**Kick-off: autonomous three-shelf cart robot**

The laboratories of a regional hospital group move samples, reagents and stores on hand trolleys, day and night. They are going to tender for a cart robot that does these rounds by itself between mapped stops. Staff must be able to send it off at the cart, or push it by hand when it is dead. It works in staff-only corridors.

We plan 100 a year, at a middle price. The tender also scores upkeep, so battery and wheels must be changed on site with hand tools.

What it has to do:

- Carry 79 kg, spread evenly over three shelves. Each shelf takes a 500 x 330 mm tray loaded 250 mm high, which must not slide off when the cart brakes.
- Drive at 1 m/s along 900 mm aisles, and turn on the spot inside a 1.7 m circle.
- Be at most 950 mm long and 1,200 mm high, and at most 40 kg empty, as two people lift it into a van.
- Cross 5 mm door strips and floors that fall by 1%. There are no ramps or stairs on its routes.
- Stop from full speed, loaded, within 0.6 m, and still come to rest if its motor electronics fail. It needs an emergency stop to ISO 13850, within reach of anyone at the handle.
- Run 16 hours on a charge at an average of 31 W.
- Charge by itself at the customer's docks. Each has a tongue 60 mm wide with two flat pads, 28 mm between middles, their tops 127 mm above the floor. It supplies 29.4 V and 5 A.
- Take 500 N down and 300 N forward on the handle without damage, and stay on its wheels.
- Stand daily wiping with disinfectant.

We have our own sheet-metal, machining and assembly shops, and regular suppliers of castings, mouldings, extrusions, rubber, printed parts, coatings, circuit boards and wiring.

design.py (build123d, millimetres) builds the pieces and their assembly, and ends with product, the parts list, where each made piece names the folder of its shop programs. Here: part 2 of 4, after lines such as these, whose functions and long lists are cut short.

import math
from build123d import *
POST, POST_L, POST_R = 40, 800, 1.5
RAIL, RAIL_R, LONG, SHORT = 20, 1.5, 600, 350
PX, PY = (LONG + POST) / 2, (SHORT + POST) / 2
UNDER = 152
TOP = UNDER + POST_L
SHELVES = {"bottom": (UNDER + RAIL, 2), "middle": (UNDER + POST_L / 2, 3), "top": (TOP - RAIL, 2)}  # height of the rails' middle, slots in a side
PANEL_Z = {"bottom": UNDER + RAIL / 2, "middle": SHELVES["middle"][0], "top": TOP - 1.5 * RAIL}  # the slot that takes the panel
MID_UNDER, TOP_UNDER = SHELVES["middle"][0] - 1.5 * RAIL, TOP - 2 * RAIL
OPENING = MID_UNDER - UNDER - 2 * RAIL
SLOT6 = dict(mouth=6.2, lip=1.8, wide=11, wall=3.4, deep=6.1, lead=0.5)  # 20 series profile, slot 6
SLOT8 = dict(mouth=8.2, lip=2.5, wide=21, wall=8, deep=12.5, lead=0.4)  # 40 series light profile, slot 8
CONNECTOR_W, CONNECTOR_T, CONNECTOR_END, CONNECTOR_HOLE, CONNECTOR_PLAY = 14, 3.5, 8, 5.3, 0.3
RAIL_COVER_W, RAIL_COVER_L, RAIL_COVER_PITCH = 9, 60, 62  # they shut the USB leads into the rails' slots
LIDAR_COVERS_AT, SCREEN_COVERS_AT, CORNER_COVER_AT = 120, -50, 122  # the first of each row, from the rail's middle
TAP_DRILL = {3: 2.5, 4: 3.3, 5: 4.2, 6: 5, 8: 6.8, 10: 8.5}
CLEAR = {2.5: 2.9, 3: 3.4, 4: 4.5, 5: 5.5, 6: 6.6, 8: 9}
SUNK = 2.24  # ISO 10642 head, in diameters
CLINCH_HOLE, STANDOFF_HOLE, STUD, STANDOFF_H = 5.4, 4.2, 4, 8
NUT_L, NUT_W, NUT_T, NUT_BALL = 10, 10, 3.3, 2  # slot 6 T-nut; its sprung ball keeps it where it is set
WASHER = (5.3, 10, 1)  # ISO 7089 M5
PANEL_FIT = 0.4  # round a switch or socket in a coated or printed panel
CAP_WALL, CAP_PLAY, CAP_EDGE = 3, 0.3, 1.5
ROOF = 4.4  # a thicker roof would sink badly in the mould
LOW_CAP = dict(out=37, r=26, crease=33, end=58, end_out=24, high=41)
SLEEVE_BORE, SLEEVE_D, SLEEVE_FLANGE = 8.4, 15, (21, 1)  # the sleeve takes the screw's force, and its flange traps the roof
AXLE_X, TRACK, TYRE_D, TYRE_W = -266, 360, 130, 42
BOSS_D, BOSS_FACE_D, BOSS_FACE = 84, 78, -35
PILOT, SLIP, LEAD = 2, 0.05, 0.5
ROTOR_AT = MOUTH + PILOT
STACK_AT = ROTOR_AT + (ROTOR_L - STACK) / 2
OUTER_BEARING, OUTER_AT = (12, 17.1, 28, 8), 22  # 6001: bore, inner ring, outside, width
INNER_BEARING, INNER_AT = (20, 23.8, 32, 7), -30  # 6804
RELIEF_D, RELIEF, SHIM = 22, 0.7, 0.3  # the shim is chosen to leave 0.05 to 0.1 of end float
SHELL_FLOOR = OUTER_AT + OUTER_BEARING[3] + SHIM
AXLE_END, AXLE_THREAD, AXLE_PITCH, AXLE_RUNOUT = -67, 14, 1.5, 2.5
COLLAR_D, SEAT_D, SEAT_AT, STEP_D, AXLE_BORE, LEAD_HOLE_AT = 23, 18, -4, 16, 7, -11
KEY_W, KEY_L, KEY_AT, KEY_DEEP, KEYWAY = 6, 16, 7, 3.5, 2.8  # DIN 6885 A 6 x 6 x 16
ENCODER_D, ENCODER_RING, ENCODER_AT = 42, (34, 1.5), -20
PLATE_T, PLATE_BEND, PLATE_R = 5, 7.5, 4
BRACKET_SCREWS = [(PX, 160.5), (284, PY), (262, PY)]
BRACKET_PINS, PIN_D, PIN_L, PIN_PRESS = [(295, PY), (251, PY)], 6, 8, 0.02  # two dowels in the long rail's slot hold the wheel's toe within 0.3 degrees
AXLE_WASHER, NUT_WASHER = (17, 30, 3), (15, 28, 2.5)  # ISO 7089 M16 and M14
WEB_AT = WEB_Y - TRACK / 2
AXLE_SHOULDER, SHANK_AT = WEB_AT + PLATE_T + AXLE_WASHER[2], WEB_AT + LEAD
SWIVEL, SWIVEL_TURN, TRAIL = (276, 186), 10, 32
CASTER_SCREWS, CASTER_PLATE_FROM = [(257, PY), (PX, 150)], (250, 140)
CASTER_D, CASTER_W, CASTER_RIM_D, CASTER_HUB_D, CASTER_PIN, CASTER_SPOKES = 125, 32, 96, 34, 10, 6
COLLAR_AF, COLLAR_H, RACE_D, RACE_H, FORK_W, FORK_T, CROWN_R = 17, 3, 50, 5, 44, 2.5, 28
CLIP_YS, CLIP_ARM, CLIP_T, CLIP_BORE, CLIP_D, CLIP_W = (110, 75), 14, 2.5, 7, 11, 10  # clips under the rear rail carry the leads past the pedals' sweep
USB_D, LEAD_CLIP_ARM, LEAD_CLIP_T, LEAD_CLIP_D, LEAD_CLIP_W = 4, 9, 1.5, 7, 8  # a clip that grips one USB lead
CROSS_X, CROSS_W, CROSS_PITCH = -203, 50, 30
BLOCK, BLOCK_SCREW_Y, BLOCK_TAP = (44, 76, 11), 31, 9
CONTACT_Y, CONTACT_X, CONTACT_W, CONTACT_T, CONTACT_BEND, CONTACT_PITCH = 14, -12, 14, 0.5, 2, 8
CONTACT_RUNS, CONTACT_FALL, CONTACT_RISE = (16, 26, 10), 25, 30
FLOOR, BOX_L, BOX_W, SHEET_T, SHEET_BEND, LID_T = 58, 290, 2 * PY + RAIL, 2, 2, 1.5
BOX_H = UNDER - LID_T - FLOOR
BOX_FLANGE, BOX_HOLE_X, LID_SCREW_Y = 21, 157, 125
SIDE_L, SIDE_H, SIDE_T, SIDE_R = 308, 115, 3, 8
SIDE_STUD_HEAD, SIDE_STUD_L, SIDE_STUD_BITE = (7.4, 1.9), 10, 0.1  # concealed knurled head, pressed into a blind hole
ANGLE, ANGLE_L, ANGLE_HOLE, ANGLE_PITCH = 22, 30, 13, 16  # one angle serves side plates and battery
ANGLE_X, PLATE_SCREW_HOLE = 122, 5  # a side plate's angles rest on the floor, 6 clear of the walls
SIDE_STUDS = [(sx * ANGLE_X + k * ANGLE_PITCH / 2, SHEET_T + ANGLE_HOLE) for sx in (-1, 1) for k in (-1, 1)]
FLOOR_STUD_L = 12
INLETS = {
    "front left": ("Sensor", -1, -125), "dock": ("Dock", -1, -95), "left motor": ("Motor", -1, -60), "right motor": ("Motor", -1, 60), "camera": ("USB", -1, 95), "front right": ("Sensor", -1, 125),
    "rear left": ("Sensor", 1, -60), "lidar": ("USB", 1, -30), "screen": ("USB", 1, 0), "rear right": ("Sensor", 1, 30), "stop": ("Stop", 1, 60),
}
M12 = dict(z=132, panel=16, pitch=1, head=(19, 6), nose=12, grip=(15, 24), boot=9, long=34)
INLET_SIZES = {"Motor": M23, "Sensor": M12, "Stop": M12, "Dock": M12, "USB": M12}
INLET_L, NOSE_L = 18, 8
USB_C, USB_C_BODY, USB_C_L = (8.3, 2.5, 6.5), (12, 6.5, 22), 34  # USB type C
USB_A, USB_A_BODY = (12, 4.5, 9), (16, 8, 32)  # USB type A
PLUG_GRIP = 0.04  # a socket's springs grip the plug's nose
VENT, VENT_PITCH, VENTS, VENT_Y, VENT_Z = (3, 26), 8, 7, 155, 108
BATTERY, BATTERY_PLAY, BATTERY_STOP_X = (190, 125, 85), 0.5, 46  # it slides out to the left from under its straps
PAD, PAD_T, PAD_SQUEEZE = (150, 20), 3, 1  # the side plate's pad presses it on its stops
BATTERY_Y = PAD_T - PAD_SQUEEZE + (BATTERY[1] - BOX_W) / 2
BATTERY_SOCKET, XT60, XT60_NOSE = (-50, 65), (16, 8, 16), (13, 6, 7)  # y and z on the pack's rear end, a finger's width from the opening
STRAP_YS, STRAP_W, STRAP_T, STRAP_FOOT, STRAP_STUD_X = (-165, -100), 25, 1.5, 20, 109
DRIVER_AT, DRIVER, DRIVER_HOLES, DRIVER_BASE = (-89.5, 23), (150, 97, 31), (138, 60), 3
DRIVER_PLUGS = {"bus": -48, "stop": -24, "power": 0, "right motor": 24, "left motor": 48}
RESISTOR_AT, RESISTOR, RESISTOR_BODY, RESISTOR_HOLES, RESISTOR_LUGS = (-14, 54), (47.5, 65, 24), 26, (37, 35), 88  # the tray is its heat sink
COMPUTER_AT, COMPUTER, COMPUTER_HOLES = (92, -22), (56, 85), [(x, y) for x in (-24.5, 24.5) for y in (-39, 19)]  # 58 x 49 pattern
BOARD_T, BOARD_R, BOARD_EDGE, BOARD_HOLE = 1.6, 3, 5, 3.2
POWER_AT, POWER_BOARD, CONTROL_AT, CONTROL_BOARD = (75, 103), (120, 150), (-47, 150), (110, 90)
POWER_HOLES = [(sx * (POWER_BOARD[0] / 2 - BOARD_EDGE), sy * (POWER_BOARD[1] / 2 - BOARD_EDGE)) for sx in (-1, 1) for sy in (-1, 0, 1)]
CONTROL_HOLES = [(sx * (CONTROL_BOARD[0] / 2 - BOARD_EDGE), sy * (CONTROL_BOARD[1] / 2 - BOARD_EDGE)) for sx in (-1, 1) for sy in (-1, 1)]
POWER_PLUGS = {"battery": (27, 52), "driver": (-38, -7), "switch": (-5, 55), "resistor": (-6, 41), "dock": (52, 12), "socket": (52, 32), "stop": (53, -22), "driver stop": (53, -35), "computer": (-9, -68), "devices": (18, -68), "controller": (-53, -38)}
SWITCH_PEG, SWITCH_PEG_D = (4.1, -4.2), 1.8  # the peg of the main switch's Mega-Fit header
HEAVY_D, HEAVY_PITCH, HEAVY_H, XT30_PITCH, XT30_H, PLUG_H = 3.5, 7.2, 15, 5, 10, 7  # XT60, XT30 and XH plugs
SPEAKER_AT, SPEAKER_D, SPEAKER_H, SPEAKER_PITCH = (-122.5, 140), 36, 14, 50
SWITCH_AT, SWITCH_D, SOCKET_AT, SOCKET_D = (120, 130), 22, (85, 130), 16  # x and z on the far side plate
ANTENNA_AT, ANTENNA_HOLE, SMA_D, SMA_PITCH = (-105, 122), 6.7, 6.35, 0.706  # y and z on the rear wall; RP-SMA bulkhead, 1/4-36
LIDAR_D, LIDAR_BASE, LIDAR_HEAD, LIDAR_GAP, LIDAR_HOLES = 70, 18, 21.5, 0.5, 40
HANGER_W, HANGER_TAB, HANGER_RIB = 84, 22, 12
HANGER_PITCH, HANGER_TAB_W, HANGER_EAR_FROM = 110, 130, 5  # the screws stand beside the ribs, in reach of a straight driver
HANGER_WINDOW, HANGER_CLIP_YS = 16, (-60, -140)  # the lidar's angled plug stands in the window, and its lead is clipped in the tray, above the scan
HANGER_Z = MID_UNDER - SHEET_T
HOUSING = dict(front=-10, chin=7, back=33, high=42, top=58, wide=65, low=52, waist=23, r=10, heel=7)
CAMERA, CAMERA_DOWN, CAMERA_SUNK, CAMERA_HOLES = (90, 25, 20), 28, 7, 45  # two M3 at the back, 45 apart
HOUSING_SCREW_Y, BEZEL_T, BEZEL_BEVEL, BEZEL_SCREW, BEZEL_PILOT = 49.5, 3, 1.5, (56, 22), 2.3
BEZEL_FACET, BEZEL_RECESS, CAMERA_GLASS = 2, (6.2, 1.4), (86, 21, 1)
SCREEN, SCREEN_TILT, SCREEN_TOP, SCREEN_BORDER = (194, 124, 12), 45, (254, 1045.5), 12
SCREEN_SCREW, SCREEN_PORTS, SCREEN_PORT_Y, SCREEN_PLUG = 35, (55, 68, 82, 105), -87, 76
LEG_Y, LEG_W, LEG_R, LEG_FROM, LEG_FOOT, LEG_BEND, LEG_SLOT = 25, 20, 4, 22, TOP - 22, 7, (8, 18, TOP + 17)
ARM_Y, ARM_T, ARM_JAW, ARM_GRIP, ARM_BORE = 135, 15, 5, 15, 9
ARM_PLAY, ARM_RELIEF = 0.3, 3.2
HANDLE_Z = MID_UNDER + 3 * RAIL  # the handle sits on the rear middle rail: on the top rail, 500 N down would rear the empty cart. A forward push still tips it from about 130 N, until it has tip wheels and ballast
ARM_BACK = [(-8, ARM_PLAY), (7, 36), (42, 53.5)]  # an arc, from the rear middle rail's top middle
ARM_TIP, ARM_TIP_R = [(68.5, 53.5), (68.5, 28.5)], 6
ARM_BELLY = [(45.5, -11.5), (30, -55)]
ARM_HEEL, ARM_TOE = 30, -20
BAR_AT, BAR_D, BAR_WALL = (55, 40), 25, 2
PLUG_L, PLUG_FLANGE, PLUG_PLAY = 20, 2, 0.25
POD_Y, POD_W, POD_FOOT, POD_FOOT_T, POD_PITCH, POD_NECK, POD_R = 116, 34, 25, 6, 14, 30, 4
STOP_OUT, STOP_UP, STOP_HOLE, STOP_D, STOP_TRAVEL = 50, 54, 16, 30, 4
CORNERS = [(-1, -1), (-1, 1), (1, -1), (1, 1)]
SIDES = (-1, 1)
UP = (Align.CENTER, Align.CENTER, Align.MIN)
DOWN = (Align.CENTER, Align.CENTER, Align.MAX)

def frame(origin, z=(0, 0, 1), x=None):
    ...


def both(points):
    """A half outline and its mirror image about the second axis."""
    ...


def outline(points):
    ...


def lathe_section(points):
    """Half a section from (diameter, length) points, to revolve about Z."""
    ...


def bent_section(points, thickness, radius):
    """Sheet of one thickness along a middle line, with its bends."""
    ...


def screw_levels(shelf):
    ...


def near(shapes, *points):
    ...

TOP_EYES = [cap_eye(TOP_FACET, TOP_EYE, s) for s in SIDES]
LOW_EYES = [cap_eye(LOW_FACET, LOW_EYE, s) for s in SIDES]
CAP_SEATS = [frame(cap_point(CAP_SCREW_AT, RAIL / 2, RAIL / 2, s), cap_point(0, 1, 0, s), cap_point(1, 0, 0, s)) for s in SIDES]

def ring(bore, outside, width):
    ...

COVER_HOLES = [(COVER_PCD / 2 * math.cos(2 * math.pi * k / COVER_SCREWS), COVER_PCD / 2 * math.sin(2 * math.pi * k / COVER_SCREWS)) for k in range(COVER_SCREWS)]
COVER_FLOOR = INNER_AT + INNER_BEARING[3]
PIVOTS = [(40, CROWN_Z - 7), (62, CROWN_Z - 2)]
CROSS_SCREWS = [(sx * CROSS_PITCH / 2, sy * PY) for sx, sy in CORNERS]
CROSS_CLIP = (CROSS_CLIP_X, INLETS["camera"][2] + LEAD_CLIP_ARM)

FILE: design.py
CROSS_TAPS = [CROSS_CLIP, *[(0, s * BLOCK_SCREW_Y) for s in SIDES]]


def cross_member_plan():
    with BuildSketch() as plan:
        RectangleRounded(CROSS_W, BOX_W, 2)
        with Locations(*CROSS_SCREWS):
            Circle(CLEAR[5] / 2, mode=Mode.SUBTRACT)
    return plan.sketch


def make_cross_member():
    with BuildPart() as member:
        extrude(cross_member_plan(), amount=PLATE_T)
        with Locations(*CROSS_TAPS):
            Cylinder(4 / 2, PLATE_T, align=UP, mode=Mode.SUBTRACT)
    return member.part


def make_contact_block():
    """z = 0 is the face that the contacts lie on; the cross-member is below it."""
    with BuildPart() as block:
        with BuildSketch():
            RectangleRounded(BLOCK[0], BLOCK[1], 5)
            with GridLocations(0, 2 * BLOCK_SCREW_Y, 1, 2):
                Circle(CLEAR[4] / 2, mode=Mode.SUBTRACT)
        extrude(amount=-BLOCK[2])
        with Locations(*[(CONTACT_X + sx * CONTACT_PITCH / 2, sy * CONTACT_Y) for sx, sy in CORNERS]):
            Cylinder(3 / 2, BLOCK_TAP, align=DOWN, mode=Mode.SUBTRACT)
            Cylinder(TAP_DRILL[3] / 2, BLOCK[2], align=DOWN, mode=Mode.SUBTRACT)
    return block.part


def contact_line():
    points = [Vector(-CONTACT_RUNS[0] / 2 - 1, CONTACT_T / 2), Vector(CONTACT_RUNS[0] / 2 + 3, CONTACT_T / 2)]
    for run, angle in zip(CONTACT_RUNS[1:], (CONTACT_FALL, -CONTACT_RISE)):
        points.append(points[-1] + Vector(run, 0).rotate(Axis.Z, angle))
    return points


def make_charge_contact():
    with BuildPart() as contact:
        extrude(Plane.XZ * bent_section(contact_line(), CONTACT_T, CONTACT_BEND), amount=CONTACT_W / 2, both=True)
        with GridLocations(CONTACT_PITCH, 0, 2, 1):
            Cylinder(CLEAR[3] / 2, 4 * CONTACT_T, mode=Mode.SUBTRACT)
    return contact.part


def p_clip(bore, outside, arm, thick, wide, screw_d):
    """z = 0 lies on what carries it; the loop is toward -y."""
    with BuildPart() as clip:
        with BuildSketch(Plane.YZ):
            with Locations((-arm, outside / 2)):
                Circle(outside / 2)
            with Locations((-arm, 0)):
                Rectangle(arm + screw_d + 1, thick, align=Align.MIN)
            with Locations((-arm, outside / 2)):
                Circle(bore / 2, mode=Mode.SUBTRACT)
        extrude(amount=wide / 2, both=True)
        Cylinder(CLEAR[screw_d] / 2, thick, align=UP, mode=Mode.SUBTRACT)
    return clip.part


def make_cable_clip():
    return p_clip(CLIP_BORE, CLIP_D, CLIP_ARM, CLIP_T, CLIP_W, 5)


def make_lead_clip():
    return p_clip(USB_D, LEAD_CLIP_D, LEAD_CLIP_ARM, LEAD_CLIP_T, LEAD_CLIP_W, 4)


# ---- Box: z = 0 is the underside of its floor.
def around(at, pitch):
    return [(at[0] + sx * pitch[0] / 2, at[1] + sy * pitch[1] / 2) for sx, sy in CORNERS]


STRAP_STUDS = [(s * STRAP_STUD_X, y) for y in STRAP_YS for s in SIDES]
STOP_STUDS = [(s * BATTERY_STOP_X + k * ANGLE_PITCH / 2, BATTERY_Y + BATTERY[1] / 2 + ANGLE_HOLE) for s in SIDES for k in SIDES]
DRIVER_STUDS, RESISTOR_STUDS = around(DRIVER_AT, DRIVER_HOLES[::-1]), around(RESISTOR_AT, RESISTOR_HOLES)
SPEAKER_STUDS = [(SPEAKER_AT[0], SPEAKER_AT[1] + s * SPEAKER_PITCH / 2) for s in SIDES]
BOARD_POSTS = [(at[0] + x, at[1] + y) for at, holes in ((POWER_AT, POWER_HOLES), (CONTROL_AT, CONTROL_HOLES)) for x, y in holes]
COMPUTER_POSTS = [(COMPUTER_AT[0] - y, COMPUTER_AT[1] + x) for x, y in COMPUTER_HOLES]
PLATE_SCREWS = around((0, 0), (2 * ANGLE_X, BOX_W - 2 * ANGLE_HOLE))
BOX_SCREWS = around((0, 0), (2 * BOX_HOLE_X, 2 * PY))
LID_SCREWS = around((0, 0), (2 * BOX_HOLE_X, 2 * LID_SCREW_Y))
BEND_ZONE = SHEET_T + SHEET_BEND
WALL_W = BOX_W - 0.6


def floor_holes():
    with BuildSketch() as holes:
        with Locations(*STRAP_STUDS, *STOP_STUDS, *DRIVER_STUDS, *RESISTOR_STUDS, *SPEAKER_STUDS):
            Circle(STUD / 2)
        with Locations(*PLATE_SCREWS):
            Circle(PLATE_SCREW_HOLE / 2)
        with Locations(*BOARD_POSTS, *COMPUTER_POSTS):
            Circle(STANDOFF_HOLE / 2)
        with Locations(SPEAKER_AT):
            Circle(2)
            with PolarLocations(9, 6):
                Circle(2)
    return holes.sketch


def wall_holes(sx):
    """Drawn in the box's y and z."""
    with BuildSketch() as holes:
        for size, y in [(INLET_SIZES[kind], y) for kind, wall, y in INLETS.values() if wall == sx]:
            with Locations((y, size["z"] - FLOOR)):
                Circle((size["panel"] + PANEL_FIT) / 2)
        if sx > 0:
            with Locations((ANTENNA_AT[0], ANTENNA_AT[1] - FLOOR)):
                Circle(ANTENNA_HOLE / 2)
            with Locations(*[(s * VENT_Y, VENT_Z - FLOOR) for s in SIDES]), GridLocations(VENT_PITCH, 0, VENTS, 1):
                SlotOverall(VENT[1], VENT[0], 90)
    return holes.sketch


def make_box_tray():
    t, x = SHEET_T, (BOX_L - SHEET_T) / 2
    hat = bent_section(both([(BOX_L / 2 + BOX_FLANGE, BOX_H - t / 2), (x, BOX_H - t / 2), (x, t / 2)]), t, SHEET_BEND)
    with BuildPart() as tray:
        extrude(Plane.XZ * hat, amount=WALL_W / 2, both=True)
        extrude(floor_holes(), amount=t, dir=(0, 0, 1), mode=Mode.SUBTRACT)
        for sx in SIDES:
            extrude(Plane.YZ.offset(sx * x) * wall_holes(sx), amount=t, both=True, mode=Mode.SUBTRACT)
        for points, d in ((BOX_SCREWS, CLEAR[5]), (LID_SCREWS, CLINCH_HOLE)):
            with Locations(*[(a, b, BOX_H) for a, b in points]):
                Cylinder(d / 2, t, align=DOWN, mode=Mode.SUBTRACT)
    return tray.part


def make_box_lid():
    with BuildPart() as lid:
        with BuildSketch():
            RectangleRounded(BOX_L + 2 * BOX_FLANGE, WALL_W, 2)
            for points, d in ((BOX_SCREWS, CLEAR[5]), (LID_SCREWS, CLEAR[4])):
                with Locations(*points):
                    Circle(d / 2, mode=Mode.SUBTRACT)
        extrude(amount=LID_T)
    return lid.part


def angle_line():
    return [(SHEET_T / 2, ANGLE), (SHEET_T / 2, SHEET_T / 2), (ANGLE, SHEET_T / 2)]


def make_angle():
    """One leg lies on z = 0 over two studs; the other stands on x = 0, with a hole for a clinch nut."""
    with BuildPart() as angle:
        extrude(Plane.XZ * bent_section(angle_line(), SHEET_T, SHEET_BEND), amount=ANGLE_L / 2, both=True)
        with Locations((ANGLE_HOLE, 0)), GridLocations(0, ANGLE_PITCH, 1, 2):
            Cylinder(CLEAR[4] / 2, SHEET_T, align=UP, mode=Mode.SUBTRACT)
        with Locations(frame((0, 0, ANGLE_HOLE), (1, 0, 0))):
            Cylinder(CLINCH_HOLE / 2, SHEET_T, align=UP, mode=Mode.SUBTRACT)
    return angle.part


def side_plate(fittings):
    """Two screws through the box's floor hold it. The battery lies behind the left plate, the fuses behind the right one."""
    with BuildPart() as plate:
        with BuildSketch():
            RectangleRounded(SIDE_L, SIDE_H, SIDE_R, align=(Align.CENTER, Align.MIN))
            for (x, z), d in fittings:
                with Locations((x, z - FLOOR)):
                    Circle((d + PANEL_FIT) / 2, mode=Mode.SUBTRACT)
        extrude(amount=SIDE_T)
        with Locations(*[(x, z, SIDE_T) for x, z in SIDE_STUDS]):
            Cylinder(SIDE_STUD_HEAD[0] / 2, SIDE_STUD_HEAD[1], align=DOWN, mode=Mode.SUBTRACT)
    return plate.part


def make_side_plate():
    return side_plate([])


def make_switch_plate():
    return side_plate([(SWITCH_AT, SWITCH_D), (SOCKET_AT, SOCKET_D)])


def round_socket(size):
    """Its head lies on the wall at z = 0, with its threaded body toward -z."""
    across, high = size["head"]
    with BuildPart() as socket:
        Cylinder(across / 2, high, align=UP)
        chamfer(socket.edges().group_by(Axis.Z)[-1], 0.6)
        Cylinder(size["panel"] / 2, INLET_L, align=DOWN)
        with Locations((0, 0, high)):
            Cylinder(size["nose"] / 2, NOSE_L + 1, align=DOWN, mode=Mode.SUBTRACT)
    return socket.part


def round_plug(size):
    nose, (grip, grip_l), boot, long = (size[key] for key in ("nose", "grip", "boot", "long"))
    with BuildPart() as plug:
        revolve(lathe_section([(0, -NOSE_L), (nose - 2 * LEAD, -NOSE_L), (nose, LEAD - NOSE_L), (nose, 0), (grip, 0), (grip, grip_l), (boot, grip_l + 3), (boot, long), (0, long)]), Axis.Z)
    return plug.part


def gripping(nose):
    return nose[0] - PLUG_GRIP, nose[1] - PLUG_GRIP, nose[2]


USB_INNER_MOUTH = frame((0, 0, -INLET_L), (0, 0, -1), (1, 0, 0))


def make_usb_socket():
    """A coupler with a type C socket at each end: it goes through wall and nut with no lead on it."""
    with BuildPart() as socket:
        add(round_socket(M12))
        with Locations((0, 0, M12["head"][1] - NOSE_L - 1)):
            Box(USB_C[0] + 2 * SLIP, USB_C[1] + 2 * SLIP, USB_C[2], align=DOWN, mode=Mode.SUBTRACT)
        with Locations(USB_INNER_MOUTH):
            Box(*gripping(USB_C), align=DOWN, mode=Mode.SUBTRACT)
    return socket.part


def make_usb_plug():
    with BuildPart() as plug:
        add(round_plug(M12))
        with Locations((0, 0, -NOSE_L)):
            Box(*USB_C, align=DOWN)
    return plug.part


def flat_plug(nose, body):
    """The nose points to -z from the body's face."""
    with BuildPart() as plug:
        Box(*body, align=UP)
        fillet(plug.edges().filter_by(Axis.Z), 2)
        Box(*nose, align=DOWN)
    return plug.part


def make_patch_plug():
    with BuildPart() as plug:
        add(flat_plug(USB_C, USB_C_BODY))
        Cylinder(USB_C_BODY[1] / 2 - 0.3, USB_C_L, align=UP)
    return plug.part


BATTERY_OUTLET = frame((BATTERY[0] / 2, *BATTERY_SOCKET), (1, 0, 0), (0, 0, 1))


def make_battery():
    with BuildPart() as battery:
        Box(*BATTERY, align=UP)
        fillet(battery.edges(), 3)
        with Locations(BATTERY_OUTLET):
            Box(*gripping(XT60_NOSE), align=DOWN, mode=Mode.SUBTRACT)
    return battery.part


def make_battery_plug():
    """Each lead runs down its bore to a pole of the pack."""
    with BuildPart() as plug:
        add(flat_plug(XT60_NOSE, XT60))
        with GridLocations(HEAVY_PITCH, 0, 2, 1):
            Cylinder(HEAVY_D / 2 + SLIP, 2 * XT60[2], mode=Mode.SUBTRACT)
    return plug.part


def make_battery_pad():
    with BuildPart() as pad:
        with BuildSketch():
            RectangleRounded(*PAD, 5)
        extrude(amount=PAD_T)
    return pad.part


def strap_line():
    x, top = BATTERY[0] / 2 + BATTERY_PLAY + STRAP_T / 2, BATTERY[2] + BATTERY_PLAY + STRAP_T / 2
    return both([(x + STRAP_FOOT, STRAP_T / 2), (x, STRAP_T / 2), (x, top)])


def make_battery_strap():
    with BuildPart() as strap:
        extrude(Plane.XZ * bent_section(strap_line(), STRAP_T, SHEET_BEND), amount=STRAP_W / 2, both=True)
        with GridLocations(2 * STRAP_STUD_X, 0, 2, 1):
            Cylinder(CLEAR[4] / 2, 4 * STRAP_T, mode=Mode.SUBTRACT)
    return strap.part


DRIVER_PLUG_Y, DRIVER_PLUG_H = DRIVER[1] / 2 - 9, 8


def make_motor_driver():
    with BuildPart() as driver:
        Box(DRIVER[0], DRIVER[1], DRIVER_BASE, align=UP)
        Box(DRIVER[0] - 26, DRIVER[1], DRIVER[2], align=UP)
        with Locations((0, -12, DRIVER[2])), GridLocations(10, 0, 11, 1):
            Box(4, DRIVER[1] - 36, 3, align=DOWN, mode=Mode.SUBTRACT)
        with Locations(*[(x, DRIVER_PLUG_Y, DRIVER[2]) for x in DRIVER_PLUGS.values()]):
            Box(20, 12, DRIVER_PLUG_H, align=UP)
        with Locations(*around((0, 0), DRIVER_HOLES)):
            Cylinder(CLEAR[4] / 2, DRIVER_BASE, align=UP, mode=Mode.SUBTRACT)
    return driver.part


def make_brake_resistor():
    with BuildPart() as resistor:
        Box(RESISTOR[0], RESISTOR[1], DRIVER_BASE, align=UP)
        Box(RESISTOR_BODY, RESISTOR[1], RESISTOR[2], align=UP)
        with Locations((0, 0, RESISTOR[2])), GridLocations(5, 0, 5, 1):
            Box(2.5, RESISTOR[1], 2.5, align=DOWN, mode=Mode.SUBTRACT)
        with Locations(frame((0, 0, RESISTOR[2] / 2), (0, 1, 0))):
            Cylinder(1.5, RESISTOR_LUGS)
        with Locations(*around((0, 0), RESISTOR_HOLES)):
            Cylinder(CLEAR[4] / 2, DRIVER_BASE, align=UP, mode=Mode.SUBTRACT)
    return resistor.part


COMPUTER_PORTS, PORT_H = (-18, 0, 18), 15
PORT_MOUTHS = [frame((x, COMPUTER[1] / 2 + 2, BOARD_T + PORT_H / 2), (0, 1, 0), (1, 0, 0)) for x in COMPUTER_PORTS]


def make_computer():
    with BuildPart() as computer:
        with BuildSketch():
            RectangleRounded(*COMPUTER, BOARD_R)
            with Locations(*COMPUTER_HOLES):
                Circle(CLEAR[2.5] / 2, mode=Mode.SUBTRACT)
        extrude(amount=BOARD_T)
        with Locations(*[(x, COMPUTER[1] / 2 - 7, BOARD_T) for x in COMPUTER_PORTS]):
            Box(14.5, 18, PORT_H, align=UP)
        with Locations(*PORT_MOUTHS):
            Box(*gripping(USB_A), align=DOWN, mode=Mode.SUBTRACT)
        with Locations((0, -10, BOARD_T)):
            Box(34, 40, 4, align=UP)
            with GridLocations(5.4, 0, 7, 1):
                Box(1.6, 40, 14, align=UP)
        with Locations((COMPUTER[0] / 2 - 3.5, -10, BOARD_T)):
            Box(5, 50, 8.5, align=UP)
    return computer.part


def board(size, holes):
    with BuildPart() as part:
        with BuildSketch():
            RectangleRounded(*size, BOARD_R)
            with Locations(*holes):
                Circle(BOARD_HOLE / 2, mode=Mode.SUBTRACT)
        extrude(amount=BOARD_T)
    return part.part


def make_power_board():
    with BuildPart() as part:
        add(board(POWER_BOARD, POWER_HOLES))
        with Locations(POWER_PLUGS["switch"]), Locations(SWITCH_PEG):
            Cylinder(SWITCH_PEG_D / 2, BOARD_T, align=UP, mode=Mode.SUBTRACT)
    return part.part


def make_controller_board():
    return board(CONTROL_BOARD, CONTROL_HOLES)


def make_speaker():
    with BuildPart() as speaker:
        with BuildSketch():
            SlotOverall(SPEAKER_PITCH + 10, 12, 90)
            Circle(SPEAKER_D / 2)
            with GridLocations(0, SPEAKER_PITCH, 1, 2):
                Circle(CLEAR[4] / 2, mode=Mode.SUBTRACT)
        extrude(amount=DRIVER_BASE)
        revolve(lathe_section([(0, DRIVER_BASE), (SPEAKER_D - 2, DRIVER_BASE), (22, 8), (22, SPEAKER_H), (0, SPEAKER_H)]), Axis.Z)
    return speaker.part


def panel_part(d, head_d, head_h, length):
    """A round fitting whose head lies on z = 0 and whose threaded body points to -z."""
    with BuildPart() as part:
        Cylinder(head_d / 2, head_h, align=UP)
        chamfer(part.edges().group_by(Axis.Z)[-1], 0.6)
        Cylinder(d / 2, length, align=DOWN)
        with Locations((0, 0, head_h)):
            Cylinder(d / 2 - 2, 0.6, align=DOWN, mode=Mode.SUBTRACT)
    return part.part


SWITCH_L, SOCKET_L, STOP_L, ANTENNA_L = 30, 18, 28, 12


def make_main_switch():
    with BuildPart() as switch:
        add(panel_part(SWITCH_D, SWITCH_D + 3, 2, SWITCH_L))
        with Locations((0, 0, 2)):
            Box(1.5, 7, 15, align=DOWN, mode=Mode.SUBTRACT)  # the keyway
    return switch.part


def make_charge_socket():
    return panel_part(SOCKET_D, SOCKET_D + 3, 4, SOCKET_L)


def make_antenna():
    with BuildPart() as antenna:
        Cylinder(5, 40, align=UP)
        fillet(antenna.edges().group_by(Axis.Z)[-1], 4)
        Cylinder(SMA_D / 2, ANTENNA_L, align=DOWN)
    return antenna.part


# ---- Lidar
HANGER_L = 2 * PY - RAIL  # the tabs spring to take up the frame's tolerance
HANGER_HOLE_Z = MID_UNDER + RAIL / 2 - HANGER_Z
HANGER_STUDS = [(LEAD_CLIP_ARM, y) for y in HANGER_CLIP_YS]


def hanger_holes():
    with BuildSketch() as holes:
        Circle(HANGER_WINDOW / 2)
        with GridLocations(LIDAR_HOLES, LIDAR_HOLES, 2, 2):
            Circle(CLEAR[3] / 2)
        with Locations(*HANGER_STUDS):
            Circle(STUD / 2)
    return holes.sketch


def make_lidar_hanger():
    t = SHEET_T
    with BuildPart() as hanger:
        extrude(Plane.YZ * bent_section(both([(HANGER_L / 2 - t / 2, HANGER_TAB), (HANGER_L / 2 - t / 2, t / 2)]), t, SHEET_BEND), amount=HANGER_W / 2 - BEND_ZONE, both=True)
        extrude(Plane.XZ * bent_section(both([(HANGER_W / 2 - t / 2, HANGER_RIB), (HANGER_W / 2 - t / 2, t / 2)]), t, SHEET_BEND), amount=HANGER_L / 2 - BEND_ZONE, both=True)
        with Locations((0, 0, HANGER_EAR_FROM)), GridLocations(0, HANGER_L - t, 1, 2):
            Box(HANGER_TAB_W, t, HANGER_TAB - HANGER_EAR_FROM, align=UP)
        extrude(hanger_holes(), amount=t, dir=(0, 0, 1), mode=Mode.SUBTRACT)
        with Locations(*[frame((s * HANGER_PITCH / 2, 0, HANGER_HOLE_Z), (0, 1, 0)) for s in SIDES]):
            Cylinder(CLEAR[5] / 2, HANGER_L, mode=Mode.SUBTRACT)
    return hanger.part


def make_lidar_base():
    with BuildPart() as base:
        Cylinder(LIDAR_D / 2, LIDAR_BASE, align=DOWN)
        Cylinder(8, LIDAR_BASE + 10, align=DOWN)
        with GridLocations(LIDAR_HOLES, LIDAR_HOLES, 2, 2):
            Cylinder(3 / 2, 6, align=DOWN, mode=Mode.SUBTRACT)
    return base.part


def make_lidar_head():
    with BuildPart() as head:
        Cylinder(LIDAR_D / 2, LIDAR_HEAD, align=DOWN)
        fillet(head.edges().group_by(Axis.Z)[0], 2.5)
        Cylinder(8.05, 10 - LIDAR_GAP, align=DOWN, mode=Mode.SUBTRACT)
        with Locations(*[frame((LIDAR_D / 2, s * 12, -LIDAR_HEAD / 2), (1, 0, 0)) for s in SIDES]):
            Cylinder(5, 7, align=DOWN, mode=Mode.SUBTRACT)  # laser and receiver
    return head.part


# ---- Camera: the origin is the middle of the front top rail's underside.
FACE_DOWN = Vector(HOUSING["chin"] - HOUSING["front"], 0, -HOUSING["high"]).normalized()
CAMERA_FACE = Plane(origin=(HOUSING["front"], 0, 0), x_dir=(0, -1, 0), z_dir=(FACE_DOWN.Z, 0, -FACE_DOWN.X))
CAMERA_BACK = CAMERA_SUNK + CAMERA[2]
BEZEL_HOLES = [(s * BEZEL_SCREW[0], -BEZEL_SCREW[1]) for s in SIDES]
CAMERA_PLUG_Y = 34


def housing_body(wall=0):
    h = HOUSING
    with BuildPart() as body:
        with BuildSketch(Plane.YZ.offset(h["back"] - wall)) as front:
            add(outline(both([(h["top"] - wall, -wall), (h["wide"] - wall, -h["waist"]), (h["low"] - wall / 2, wall - h["high"])])))
            fillet(front.vertices().filter_by(lambda v: v.Y < -wall - 1), h["r"] - wall)
        extrude(amount=2 * h["back"], dir=(-1, 0, 0))
        fillet(body.edges().group_by(Axis.X)[-1].sort_by(Axis.Z)[:-1], h["heel"] - wall)
        split(bisect_by=CAMERA_FACE, keep=Keep.BOTTOM)
    return body.part


def make_camera_housing():
    skin = housing_body()
    with BuildPart() as inserts:
        with Locations(Location(CAMERA_FACE)):
            with Locations(*BEZEL_HOLES):
                Cylinder(3.5, 4 * CAMERA[2], align=DOWN)
            with Locations((0, -CAMERA_DOWN, -CAMERA_BACK)):
                Box(CAMERA_HOLES + 12, CAMERA[1], CAMERA[2], align=DOWN)
    with BuildPart() as housing:
        add(skin)
        add(housing_body(CAP_WALL) - inserts.part, mode=Mode.SUBTRACT)
        split(bisect_by=CAMERA_FACE.offset(-BEZEL_T), keep=Keep.BOTTOM)
        with GridLocations(0, 2 * HOUSING_SCREW_Y, 1, 2):
            Cylinder(CLEAR[5] / 2, 2 * CAP_WALL, mode=Mode.SUBTRACT)
        with Locations(Location(CAMERA_FACE)):
            with Locations(*BEZEL_HOLES):
                Cylinder(BEZEL_PILOT / 2, BEZEL_T + 10, align=DOWN, mode=Mode.SUBTRACT)
            with Locations((0, -CAMERA_DOWN)):
                Box(CAMERA[0] + 2 * CAP_PLAY, CAMERA[1] + 2 * CAP_PLAY, CAMERA_BACK, align=DOWN, mode=Mode.SUBTRACT)
                with GridLocations(CAMERA_HOLES, 0, 2, 1):
                    Cylinder(CLEAR[3] / 2, 2 * CAMERA_BACK, align=DOWN, mode=Mode.SUBTRACT)
                    with Locations((0, 0, -CAMERA_BACK - CAP_WALL)):
                        Cylinder(3.2, CAMERA_BACK, align=DOWN, mode=Mode.SUBTRACT)
                with Locations((-CAMERA_PLUG_Y, 0)):
                    Box(8, 13, 2 * CAMERA_BACK, align=DOWN, mode=Mode.SUBTRACT)  # way for the USB plug
    return housing.part


def make_camera_bezel():
    with BuildPart() as bezel:
        add(housing_body())
        split(bisect_by=CAMERA_FACE.offset(-BEZEL_T), keep=Keep.TOP)
        chamfer(bezel.faces().sort_by(Axis(CAMERA_FACE.origin, CAMERA_FACE.z_dir))[-1].edges().sort_by(Axis.Z)[:-1], BEZEL_FACET)
        with BuildSketch(CAMERA_FACE), Locations((0, -CAMERA_DOWN)):
            RectangleRounded(CAMERA[0], CAMERA[1], 3)
        extrude(amount=-BEZEL_T, mode=Mode.SUBTRACT)
        chamfer(bezel.faces().sort_by(Axis(CAMERA_FACE.origin, CAMERA_FACE.z_dir))[-1].inner_wires()[0].edges(), BEZEL_BEVEL)
        with Locations(Location(CAMERA_FACE)), Locations(*BEZEL_HOLES):
            CounterBoreHole(CLEAR[3] / 2, BEZEL_RECESS[0] / 2, BEZEL_RECESS[1], BEZEL_T)
    return bezel.part


CAMERA_LENSES = (-33, -11, 11, 33)
LENS_D, LENS_SUNK = 12, 1.5


def camera_glass():
    with BuildPart() as glass:
        with BuildSketch(Plane.XY.offset(CAMERA[2])):
            RectangleRounded(*CAMERA_GLASS[:2], 6)
        extrude(amount=-CAMERA_GLASS[2])
    return glass.part


def make_camera_glass():
    with BuildPart() as glass:
        add(camera_glass())
        with Locations(*[(x, 0, CAMERA[2]) for x in CAMERA_LENSES]):
            Cylinder(LENS_D / 2, LENS_SUNK, align=DOWN, mode=Mode.SUBTRACT)
    return glass.part


def make_camera():
    """z = 0 is its back."""
    with BuildPart() as camera:
        with BuildSketch():
            RectangleRounded(CAMERA[0], CAMERA[1], 8)
        extrude(amount=CAMERA[2])
        add(camera_glass(), mode=Mode.SUBTRACT)
        with Locations(*[(x, 0, CAMERA[2]) for x in CAMERA_LENSES]):
            Cylinder(LENS_D / 2, LENS_SUNK, align=DOWN, mode=Mode.SUBTRACT)
        with GridLocations(CAMERA_HOLES, 0, 2, 1):
            Cylinder(3 / 2, 5, align=UP, mode=Mode.SUBTRACT)
    return camera.part


def make_camera_lens():
    with BuildPart() as lens:
        Cylinder(LENS_D / 2, 1.2, align=UP)
        fillet(lens.edges().group_by(Axis.Z)[-1], 0.8)
    return lens.part


# ---- Screen: z = 0 is its back, the origin the middle of its top edge, and -y runs down the slope.
SLOPE = Vector(1, 0, 0).rotate(Axis.Y, SCREEN_TILT)
SCREEN_BACK = Plane(origin=(SCREEN_TOP[0], 0, SCREEN_TOP[1]), x_dir=(0, 1, 0), z_dir=(-SLOPE.Z, 0, SLOPE.X))
PORT = (7, 9, 2)


def make_screen():
    with BuildPart() as case:
        with BuildSketch():
            RectangleRounded(SCREEN[0], SCREEN[1], 4, align=(Align.CENTER, Align.MAX))
        extrude(amount=SCREEN[2])
        fillet(case.edges().filter_by(Plane.XY), 1.5)
        with Locations((0, -SCREEN[1] / 2, SCREEN[2])):
            Box(SCREEN[0] - 2 * SCREEN_BORDER, SCREEN[1] - 2 * SCREEN_BORDER, 1, align=DOWN, mode=Mode.SUBTRACT)
        with Locations(*[(SCREEN_PORT_Y, -s) for s in SCREEN_PORTS]):
            Box(*PORT, align=UP, mode=Mode.SUBTRACT)
        with Locations(*[(s * LEG_Y, -SCREEN_SCREW) for s in SIDES]):
            Cylinder(4 / 2, 7, align=UP, mode=Mode.SUBTRACT)
        with Locations((-SCREEN[0] / 2, -SCREEN_PLUG, 1)):
            Box(11, 20, SCREEN[2] - 2, align=(Align.MAX, Align.MAX, Align.MIN))  # the angled plug of its cable
    return case.part


def make_screen_glass():
    with BuildPart() as glass:
        Box(SCREEN[0] - 2 * SCREEN_BORDER, SCREEN[1] - 2 * SCREEN_BORDER, 1, align=DOWN)
    return glass.part


def make_screen_port():
    with BuildPart() as port:
        Box(*PORT, align=UP)
        Box(PORT[0] - 4, PORT[1] - 3, 1, align=UP, mode=Mode.SUBTRACT)
    return port.part


def leg_line():
    """The middle line of a screen leg, from the rear rail's inner top edge."""
    tip = SCREEN_BACK.from_local_coords((0, -LEG_FROM, -PLATE_T / 2)) - Vector(PX - RAIL / 2, 0, TOP)
    knee = tip + SLOPE * ((-PLATE_T / 2 - tip.X) / SLOPE.X)
    return [(knee.X, LEG_FOOT - TOP), (knee.X, knee.Z), (tip.X, tip.Z)]

def make_screen_leg():
    seat = Pos(RAIL / 2 - PX, 0, -TOP) * Location(SCREEN_BACK) * Pos(0, -SCREEN_SCREW)
    with BuildPart() as leg:
        extrude(Plane.XZ * bent_section(leg_line(), PLATE_T, LEG_BEND), amount=LEG_W / 2, both=True)
        fillet(near(leg.edges(), *[(leg_line()[-1][0], s * LEG_W / 2, leg_line()[-1][1]) for s in SIDES]), LEG_R)
        with BuildSketch(Plane.YZ):
            with Locations((0, -RAIL / 2)):
                Circle(CLEAR[5] / 2)
            with Locations((0, LEG_SLOT[2] - TOP)):
                SlotOverall(LEG_SLOT[1], LEG_SLOT[0], 90)
        extrude(amount=-PLATE_T, mode=Mode.SUBTRACT)
        with Locations(seat):
            Cylinder(CLEAR[4] / 2, PLATE_T, align=DOWN, mode=Mode.SUBTRACT)
    return leg.part


# ---- Handle: drawn in the cart's x and z from the middle of the rear middle rail's top.
def arm_plan():
    jaw, grip, dog = -3 * RAIL, RAIL / 2, 0.75 * ARM_RELIEF
    with BuildSketch() as plan:
        with BuildLine():
            ThreePointArc(*ARM_BACK)
            Polyline(ARM_BACK[-1], *ARM_TIP)
            ThreePointArc(ARM_TIP[-1], *ARM_BELLY)
            Polyline(ARM_BELLY[-1], (ARM_HEEL, jaw - ARM_JAW), (ARM_TOE, jaw - ARM_JAW), (ARM_TOE, jaw), (grip, jaw), (grip, ARM_PLAY), ARM_BACK[0])
        make_face()
        fillet(near(plan.vertices(), *ARM_TIP, ARM_BELLY[-1]), ARM_TIP_R)
        fillet(near(plan.vertices(), ARM_BACK[0], (ARM_HEEL, jaw - ARM_JAW)), 1.5)
        with Locations((grip - dog, ARM_PLAY - dog), (grip - dog, jaw + dog)):
            Circle(ARM_RELIEF, mode=Mode.SUBTRACT)  # corner reliefs for the cutter
    return plan.sketch


def make_handle_arm():
    with BuildPart() as arm:
        extrude(arm_plan(), amount=ARM_T / 2, both=True)
        with Locations(*[frame((*BAR_AT, s * ARM_T / 2), (0, 0, s)) for s in SIDES]):
            CounterSinkHole(CLEAR[6] / 2, SUNK * 6 / 2, ARM_T / 2, 90)
        with Locations(frame((RAIL / 2, -RAIL / 2, 0), (1, 0, 0))):
            Cylinder(CLEAR[5] / 2, ARM_GRIP, align=UP, mode=Mode.SUBTRACT)
            with Locations((0, 0, ARM_GRIP)):
                Cylinder(ARM_BORE / 2, 3 * RAIL, align=UP, mode=Mode.SUBTRACT)
        with Locations(frame((0, -3 * RAIL, 0), (0, -1, 0))):
            Cylinder(CLEAR[5] / 2, 2 * ARM_JAW, align=UP, mode=Mode.SUBTRACT)
    return arm.part


BAR_L = 2 * (ARM_Y - PLUG_FLANGE)
PLUG_D = BAR_D - 2 * BAR_WALL - PLUG_PLAY
PLUG_PROFILE = [(PLUG_D - 2 * LEAD, -PLUG_L), (PLUG_D, LEAD - PLUG_L), (PLUG_D, -PLUG_FLANGE), (BAR_D, -PLUG_FLANGE), (BAR_D, 0)]


def make_handle_bar():
    return ring(BAR_D - 2 * BAR_WALL, BAR_D, BAR_L)


def make_handle_plug():
    with BuildPart() as plug:
        revolve(lathe_section([*PLUG_PROFILE, (6, 0), (6, -PLUG_L)]), Axis.Z)
    return plug.part


# ---- Stop button: the pod's origin is on the rear rail's outer top edge.
def make_stop_pod():
    """A head on a leaning neck, open underneath for the nut, the two screws and the lead."""
    front, back = STOP_OUT - POD_W / 2, STOP_OUT + POD_W / 2
    with BuildSketch(Plane.XZ) as side:
        add(outline([(0, -POD_FOOT), (0, 0), (front, POD_NECK), (front, STOP_UP), (back, STOP_UP), (back, POD_NECK), (2 * POD_FOOT_T, -POD_FOOT)]))
        fillet(near(side.vertices(), (front, STOP_UP), (back, STOP_UP), (front, POD_NECK)), POD_R)
    knee = front + CAP_WALL
    lean = POD_NECK / front
    under = CAP_WALL * math.hypot(1, lean)
    room = outline([(POD_FOOT_T, -POD_FOOT), (POD_FOOT_T, POD_FOOT_T * lean - under), (knee, knee * lean - under), (knee, STOP_UP - CAP_WALL), (back - CAP_WALL, STOP_UP - CAP_WALL), (back - CAP_WALL, -POD_FOOT)])
    with BuildPart() as pod:
        extrude(side.sketch, amount=POD_W / 2, both=True)
        extrude(Plane.XZ * room, amount=POD_W / 2 - CAP_WALL, both=True, mode=Mode.SUBTRACT)
        with Locations(*[frame((0, s * POD_PITCH / 2, -RAIL / 2), (1, 0, 0)) for s in SIDES]):
            Cylinder(CLEAR[5] / 2, POD_FOOT_T, align=UP, mode=Mode.SUBTRACT)
        with Locations((STOP_OUT, 0, STOP_UP)):
            Cylinder((STOP_HOLE + PANEL_FIT) / 2, CAP_WALL, align=DOWN, mode=Mode.SUBTRACT)
    return pod.part


def make_stop_switch():
    with BuildPart() as switch:
        Cylinder(STOP_HOLE / 2 + 4, 5, align=UP)
        Cylinder(STOP_HOLE / 2, STOP_L - 8, align=DOWN)
        with Locations((0, 0, 5)):
            Cylinder(5.05, 14, align=DOWN, mode=Mode.SUBTRACT)
    return switch.part


def make_stop_knob():
    with BuildPart() as knob:
        with Locations((0, 0, 5 + STOP_TRAVEL)):
            Cylinder(STOP_D / 2, 11, align=UP)
            fillet(knob.edges().group_by(Axis.Z)[-1], 5)
            Cylinder(5, 14, align=DOWN)
    return knob.part


# ---- Standard parts
SOCKET_KEY = {2.5: 2, 3: 2.5, 4: 3, 5: 4, 6: 5, 8: 6}
BUTTON_HEAD = {3: (5.7, 1.65, 2), 4: (7.6, 2.2, 2.5), 5: (9.5, 2.75, 3), 8: (14, 4.4, 5)}


def screw(head, d, length, key):
    """A head's (diameter, height) points on a plain shank, with a hexagon socket."""
    top, tip = head[-1][1], min(0.6, 0.12 * d)
    with BuildPart() as part:
        revolve(lathe_section([(0, -length), (d - 2 * tip, -length), (d, tip - length), *head, (0, top)]), Axis.Z)
        with BuildSketch(Plane.XY.offset(top)):
            RegularPolygon(key / 2, 6, major_radius=False)
        extrude(amount=-0.4 * d, mode=Mode.SUBTRACT)
    return part.part


def button_screw(d, length):
    across, high, key = BUTTON_HEAD[d]
    return screw([(d, 0), (across, 0), (across, 0.15 * high), (0.8 * across, 0.6 * high), (0.42 * across, high)], d, length, key)


def cap_screw(d, length):
    across = {2.5: 4.5, 5: 8.5, 8: 13}[d]
    return screw([(d, 0), (across, 0), (across, 0.9 * d), (across - 0.2 * d, d)], d, length, SOCKET_KEY[d])


def make_top_cap_screw():
    return screw([(8, 0), (13, 0), (13, 1.1), (12.2, 1.5)], 8, 30, 4)


def sunk_screw(d, length):
    return screw([(d, d * (1 - SUNK) / 2), (SUNK * d, 0)], d, length, SOCKET_KEY[d] - 1)


def tapping_screw(d, length):
    with BuildPart() as part:
        revolve(lathe_section([(0, -length), (0.6, -length), (d, 0.8 * d - length), (d, 0), (1.9 * d, 0), (1.9 * d, 0.45 * d), (1.25 * d, 0.83 * d), (0, 0.83 * d)]), Axis.Z)
    return part.part


def nut(d, flats, high):
    with BuildPart() as part:
        with BuildSketch():
            RegularPolygon(flats / 2, 6, major_radius=False)
            Circle(d / 2, mode=Mode.SUBTRACT)
        extrude(amount=high)
        edge = min(0.06 * flats, 0.4 * high)
        revolve(lathe_section([(0, 0), (flats, 0), (1.2 * flats, edge), (1.2 * flats, high - edge), (flats, high), (0, high)]), Axis.Z, mode=Mode.INTERSECT)
    return part.part


def make_axle_nut():
    with BuildPart() as part:
        add(nut(AXLE_THREAD, 21, 12.8))
        revolve(lathe_section([(AXLE_THREAD, 12.8), (19.7, 12.8), (16.8, 17), (AXLE_THREAD, 17)]), Axis.Z)
    return part.part


def make_slot_nut():
    """z = 0 is the rail's face, and x runs along the slot."""
    lip, nose = SLOT6["lip"], SLOT6["mouth"] / 2 - 0.15
    with BuildPart() as part:
        section = outline(both([(nose, -0.2), (nose, -lip), (NUT_W / 2, -lip), (NUT_W / 2, -lip - 1.6), (NUT_W / 2 - NUT_T + 1.6, -lip - NUT_T)]))
        extrude(Plane.YZ * section, amount=NUT_L / 2, both=True)
        with Locations((0.375 * NUT_L, 0, NUT_BALL / 2 - SLOT6["deep"])):
            Sphere(NUT_BALL / 2)
        Cylinder(5 / 2, 2 * SLOT6["deep"], mode=Mode.SUBTRACT)
    return part.part


def make_clinch_nut():
    with BuildPart() as part:
        revolve(lathe_section([(4, -0.9), (CLINCH_HOLE, -0.9), (CLINCH_HOLE, 0), (7.9, 0), (7.9, 2), (4, 2)]), Axis.Z)
    return part.part


def make_bracket_pin():
    with BuildPart() as pin:
        Cylinder(PIN_D / 2, PIN_L, align=UP)
        chamfer(pin.edges().filter_by(GeomType.CIRCLE), 0.1 * PIN_D)
    return pin.part


def make_floor_stud():
    with BuildPart() as part:
        Cylinder(STUD / 2, FLOOR_STUD_L, align=UP)
        chamfer(part.edges().group_by(Axis.Z)[-1], 0.45)
    return part.part


def make_plate_stud():
    with BuildPart() as part:
        Cylinder((SIDE_STUD_HEAD[0] + SIDE_STUD_BITE) / 2, SIDE_STUD_HEAD[1], align=DOWN)
        Cylinder(STUD / 2, SIDE_STUD_L, align=UP)
        chamfer(part.edges().group_by(Axis.Z)[-1], 0.45)
    return part.part


# ---- Where the copies stand
X, Y, Z = Vector(1, 0, 0), Vector(0, 1, 0), Vector(0, 0, 1)
CAP_TURN = {(1, 1): 0, (-1, 1): 90, (-1, -1): 180, (1, -1): 270}
WHEELS = [frame((AXLE_X, s * TRACK / 2, TYRE_D / 2), Y * s, Z) for s in SIDES]
CASTERS = [Pos(SWIVEL[0], s * SWIVEL[1], 0) * Rot(0, 0, turn) for s, turn in zip(SIDES, (SWIVEL_TURN, 0))]
CASTER_AXLES = [p * frame((TRAIL, 0, CASTER_D / 2), Y, X) for p in CASTERS]
TOP_CAPS = [Pos(sx * PX, sy * PY, TOP) * Rot(0, 0, CAP_TURN[sx, sy]) for sx, sy in CORNERS]
LOW_CAPS = [Pos(sx * PX, sy * PY, UNDER) * Rot(0, 0, CAP_TURN[sx, sy]) for sx, sy in CORNERS]
SENSORS = [cap * Location(eye.offset(-CAP_WALL)) for caps, eyes in ((TOP_CAPS, TOP_EYES), (LOW_CAPS, LOW_EYES)) for cap in caps for eye in eyes]
CAMERA_MOUNT = Pos(-PX, 0, TOP_UNDER)
CAMERA_AT = CAMERA_MOUNT * Location(CAMERA_FACE) * Pos(0, -CAMERA_DOWN, -CAMERA_BACK)
SCREEN_AT = Location(SCREEN_BACK)
BLOCK_AT = frame((CROSS_X, 0, UNDER - PLATE_T - BLOCK[2]), -Z, X)
CONTACTS = [BLOCK_AT * Pos(CONTACT_X, -s * CONTACT_Y) for s in SIDES]
CLIPS = [frame((PX, s * y, UNDER), -Z, Y) for s in SIDES for y in CLIP_YS]
CAMERA_CLIP = frame((CROSS_X + CROSS_CLIP[0], CROSS_CLIP[1], UNDER - PLATE_T), -Z, -X)
LIDAR_CLIPS = [frame((*at, HANGER_Z + SHEET_T), Z, -Y) for at in HANGER_STUDS]
POD_AT = Pos(PX + RAIL / 2, POD_Y, TOP)
STOP_AT = POD_AT * Pos(STOP_OUT, 0, STOP_UP)
BAR_ENDS = [frame((PX + BAR_AT[0], s * ARM_Y, HANDLE_Z + BAR_AT[1]), Y * s) for s in SIDES]
INSIDE, BOARD_Z = FLOOR + SHEET_T, FLOOR + STANDOFF_H
FLOOR_STUDS = [(at, STRAP_T) for at in STRAP_STUDS] + [(at, SHEET_T) for at in STOP_STUDS] + [(at, DRIVER_BASE) for at in DRIVER_STUDS + RESISTOR_STUDS + SPEAKER_STUDS]
PLATE_STUDS = [frame((x, s * BOX_W / 2, FLOOR + z), Y * -s) for s in SIDES for x, z in SIDE_STUDS]
PLATE_ANGLES = [frame((sx * ANGLE_X, sy * BOX_W / 2, INSIDE), Y * -sy, Z) for sx, sy in CORNERS]
BATTERY_STOPS = [frame((s * BATTERY_STOP_X, BATTERY_Y + BATTERY[1] / 2, INSIDE), Z, Y) for s in SIDES]
BATTERY_PLACE = Pos(0, BATTERY_Y, INSIDE)
DRIVER_PLACE, COMPUTER_PLACE = Pos(*DRIVER_AT, INSIDE) * Rot(0, 0, -90), Pos(*COMPUTER_AT, BOARD_Z) * Rot(0, 0, 90)
INLET_PLACES = {name: frame((wall * BOX_L / 2, y, INLET_SIZES[kind]["z"]), X * wall, Y) for name, (kind, wall, y) in INLETS.items()}
SOCKETS = {kind: [p for name, p in INLET_PLACES.items() if INLETS[name][0] == kind] for kind in INLET_SIZES}
SWITCH, SOCKET = (frame((x, BOX_W / 2 + SIDE_T, z), Y) for x, z in (SWITCH_AT, SOCKET_AT))
ANTENNA = frame((BOX_L / 2, *ANTENNA_AT), X)
PANEL_NUT_H = 3
CABLE_SLOTS = [(-1, 1, 0), (-1, 1, 1), (1, -1, 0), (1, 1, 0), (1, 1, 1)]  # corner and opening of the inner slots that carry a cable
RAIL_COVERS = [  # the rail, a place on its face, the way out of the slot and the way along it
    *[("Long middle rail", (LIDAR_COVERS_AT + k * RAIL_COVER_PITCH, RAIL / 2 - PY, MID_UNDER + RAIL / 2), Y, X) for k in range(3)],
    *[("Short rail", (PX, SCREEN_COVERS_AT + k * RAIL_COVER_PITCH, TOP), Z, Y) for k in range(2)],
    ("Short rail", (PX - RAIL / 2, CORNER_COVER_AT, TOP - RAIL / 2), -X, Y),
    ("Short rail", (-PX, CORNER_COVER_AT, TOP_UNDER), -Z, Y),
]


def post_face(sx, sy, out, z):
    return frame(Vector(sx * PX, sy * PY, z) + out * POST / 2, Z, out.cross(Z))


def rail_ends(shelves, z):
    """A place behind the post's lips at each end of each rail, pointing into the post."""
    return [frame(Vector(sx * PX, sy * PY, level) - into * (POST / 2 - SLOT8["lip"]), into, Z) for shelf in shelves for sx, sy in CORNERS for into in (X * sx, Y * sy) for level in z(shelf)]


def gaskets(out, reach):
    return [frame(out * s * (reach - RAIL / 2) + Z * (z + SLOT6["mouth"] / 2), (out * s).cross(Z), out * s) for z in PANEL_Z.values() for s in SIDES]


def under_frame(points):
    return [frame((x, y, UNDER), -Z, X if abs(y) == PY else Y) for x, y in points]


# Screws that go into slot nuts: places on the rail's face, with x along the slot, and the thickness that they clamp
SLOT_SCREWS = {
    "Bracket screw": (under_frame([(-a, s * b) for s in SIDES for a, b in BRACKET_SCREWS]), PLATE_T),
    "Caster plate screw": (under_frame([(a, s * b) for s in SIDES for a, b in CASTER_SCREWS]), PLATE_T),
    "Cross-member screw": (under_frame([(CROSS_X + x, y) for x, y in CROSS_SCREWS]), PLATE_T),
    "Box screw": (under_frame(BOX_SCREWS), LID_T + SHEET_T),
    "Bottom cap screw": ([cap * seat for cap in LOW_CAPS for seat in CAP_SEATS], CAP_WALL),
    "Hanger screw": ([frame((sx * HANGER_PITCH / 2, sy * HANGER_L / 2, HANGER_Z + HANGER_HOLE_Z), Y * -sy, X) for sx, sy in CORNERS], SHEET_T),
    "Housing screw": ([frame((-PX, s * HOUSING_SCREW_Y, TOP_UNDER), -Z, Y) for s in SIDES], CAP_WALL),
    "Leg screw": ([frame((PX - RAIL / 2, s * LEG_Y, TOP - RAIL / 2), -X, Y) for s in SIDES], PLATE_T),
    "Arm screw": ([frame((PX + RAIL / 2, s * (ARM_Y + ARM_T / 2), HANDLE_Z - RAIL / 2), X, Y) for s in SIDES], ARM_GRIP),
    "Jaw screw": ([frame((PX, s * (ARM_Y + ARM_T / 2), MID_UNDER), -Z, Y) for s in SIDES], ARM_JAW),
    "Pod screw": ([frame((PX + RAIL / 2, POD_Y + s * POD_PITCH / 2, TOP - RAIL / 2), X, Y) for s in SIDES], POD_FOOT_T),
    "Clip screw": (CLIPS, CLIP_T),
}
WASHERED = ("Box screw", "Hanger screw", "Pod screw")
OPENINGS = [UNDER + 2 * RAIL + OPENING / 2, TOP_UNDER - OPENING / 2]


def on_wheels(z, flip=False):
    return [w * frame((0, 0, z), -Z if flip else Z, X) for w in WHEELS]


PLACES = {
    "Post": [Pos(sx * PX, sy * PY, UNDER) for sx, sy in CORNERS],
    "Long rail": [frame((0, s * PY, SHELVES[k][0]), X, Y) for k in ("bottom", "top") for s in SIDES],
    "Short rail": [frame((s * PX, 0, SHELVES[k][0]), Y, -X) for k in ("bottom", "top") for s in SIDES],
    "Long middle rail": [frame((0, s * PY, SHELVES["middle"][0]), X, Y) for s in SIDES],
    "Short middle rail": [frame((s * PX, 0, SHELVES["middle"][0]), Y, -X) for s in SIDES],
    "Connector": rail_ends(("bottom", "top"), lambda k: SHELVES[k][:1]),
    "Middle connector": rail_ends(("middle",), lambda k: SHELVES[k][:1]),
    "Connector screw": [p * Pos(0, 0, CONNECTOR_T) for p in rail_ends(SHELVES, screw_levels)],
    "Shelf panel": [Pos(0, 0, z - SLOT6["mouth"] / 2) for z in PANEL_Z.values()],
    "Long gasket": gaskets(Y, PY),
    "Short gasket": gaskets(X, PX),
    "Slot nut": [p for places, grip in SLOT_SCREWS.values() for p in places],
    "Washer": [p * Pos(0, 0, grip) for name, (places, grip) in SLOT_SCREWS.items() if name in WASHERED for p in places],
    **{name: [p * Pos(0, 0, grip + WASHER[2] * (name in WASHERED)) for p in places] for name, (places, grip) in SLOT_SCREWS.items()},
    "Outer cover": [post_face(sx, sy, out, (UNDER + LOW_CAP["high"] + TOP_UNDER) / 2) for sx, sy in CORNERS for out in (X * sx, Y * sy)],
    "Inner cover": [post_face(sx, sy, out, z) for sx, sy in CORNERS for k, z in enumerate(OPENINGS) for out in (X * -sx, Y * -sy) if out.Y or (sx, sy, k) not in CABLE_SLOTS],
    "Cable cover": [post_face(sx, sy, X * -sx, OPENINGS[k]) for sx, sy, k in CABLE_SLOTS],
    "Rail cover": [frame(at, along, out.cross(along)) for host, at, out, along in RAIL_COVERS],
    "Light diffuser": [frame((0, s * (PY + RAIL / 2), TOP - RAIL / 2), X * -s, Z) for s in SIDES],
    "LED strip": [frame((0, s * (PY + RAIL / 2 - SLOT6["deep"]), TOP - RAIL / 2), Y * s, X) for s in SIDES],
    "Top cap": TOP_CAPS,
    "Cap sleeve": TOP_CAPS,
    "Top cap screw": [p * Pos(0, 0, ROOF + SLEEVE_FLANGE[1]) for p in TOP_CAPS],
    "Bottom cap": LOW_CAPS,
    "Range sensor": SENSORS,
    "Left bracket": [Pos(-PX, -PY, UNDER)],
    "Right bracket": [Pos(-PX, PY, UNDER)],
    "Bracket pin": [Pos(-a, s * b, UNDER - PLATE_T) for s in SIDES for a, b in BRACKET_PINS],
    "Front post screw": [frame((-PX, s * PY, UNDER - PLATE_T), -Z) for s in SIDES],
    "Axle": WHEELS,
    "Axle washer": on_wheels(AXLE_SHOULDER, flip=True),
    "Nut washer": on_wheels(WEB_AT, flip=True),
    "Axle nut": on_wheels(WEB_AT - NUT_WASHER[2], flip=True),
    "Lead sleeve": [w * frame((AXLE_BORE / 2, 0, LEAD_HOLE_AT), X) for w in WHEELS],
    "Key": [w * frame((SEAT_D / 2 - KEY_DEEP, 0, KEY_AT), X, Z) for w in WHEELS],
    "Stator carrier": WHEELS,
    "Stator core": on_wheels(STACK_AT),
    "Stator winding": on_wheels(STACK_AT),
    "Hall board": on_wheels(STACK_AT),
    "Encoder head": on_wheels(ENCODER_AT),
    "Encoder ring": on_wheels(COVER_FLOOR),
    "Rotor ring": on_wheels(ROTOR_AT),
    "Rotor magnets": on_wheels(STACK_AT),
    "Wheel shell": WHEELS,
    "Wheel cover": WHEELS,
    "Wheel cover screw": [w * frame((x, y, -TYRE_W / 2), -Z) for w in WHEELS for x, y in COVER_HOLES],
    "Tyre": WHEELS,
    "Bearing shim": on_wheels(SHELL_FLOOR - SHIM),
    "Shell bearing inner": on_wheels(OUTER_AT),
    "Shell bearing outer": on_wheels(OUTER_AT),
    "Cover bearing inner": on_wheels(INNER_AT),
    "Cover bearing outer": on_wheels(INNER_AT),
    "Shaft seal": on_wheels(BOSS_FACE + LEAD),
    "Left caster plate": [Pos(PX, -PY, UNDER)],
    "Right caster plate": [Pos(PX, PY, UNDER)],
    "Rear post screw": [frame((PX, s * PY, UNDER - PLATE_T), -Z) for s in SIDES],
    "Caster stem": CASTERS,
    "Caster fork": CASTERS,
    "Caster pedal": CASTERS,
    "Caster rivet": [p * frame((x, s * FORK_W / 2, z), Y * s) for p in CASTERS for x, z in PIVOTS for s in SIDES],
    "Caster axle": CASTER_AXLES,
    "Caster wheel": CASTER_AXLES,
    "Caster tread": CASTER_AXLES,
    "Cross-member": [Pos(CROSS_X, 0, UNDER - PLATE_T)],
    "Contact block": [BLOCK_AT],
    "Block screw": [BLOCK_AT * Pos(0, s * BLOCK_SCREW_Y) for s in SIDES],
    "Charge contact": CONTACTS,
    "Contact screw": [p * Pos(s * CONTACT_PITCH / 2, 0, CONTACT_T) for p in CONTACTS for s in SIDES],
    "Cable clip": CLIPS,
    "Lead clip": [CAMERA_CLIP, *LIDAR_CLIPS],
    "Lead clip screw": [CAMERA_CLIP * Pos(0, 0, LEAD_CLIP_T)],
    "Box tray": [Pos(0, 0, FLOOR)],
    "Box lid": [Pos(0, 0, UNDER - LID_T)],
    "Lid screw": [Pos(x, y, UNDER) for x, y in LID_SCREWS],
    "Clinch nut": [frame((x, y, FLOOR + BOX_H - SHEET_T), -Z) for x, y in LID_SCREWS],
    "Side plate": [frame((0, -BOX_W / 2 - SIDE_T, FLOOR), Y, -X)],
    "Switch plate": [frame((0, BOX_W / 2 + SIDE_T, FLOOR), -Y, X)],
    "Angle": PLATE_ANGLES + BATTERY_STOPS,
    "Angle nut": [p * frame((SHEET_T, 0, ANGLE_HOLE), X) for p in PLATE_ANGLES],
    "Plate screw": [p * frame((-SHEET_T, 0, ANGLE_HOLE), -X) for p in PLATE_ANGLES],
    "Floor stud": [Pos(*at, FLOOR) for at, t in FLOOR_STUDS],
    "Floor nut": [Pos(*at, INSIDE + t) for at, t in FLOOR_STUDS],
    "Plate stud": PLATE_STUDS,
    "Plate nut": [p * Pos(0, 0, SHEET_T) for p in PLATE_STUDS],
    "Board standoff": [Pos(*at, FLOOR) for at in BOARD_POSTS],
    "Board screw": [Pos(*at, BOARD_Z + BOARD_T) for at in BOARD_POSTS],
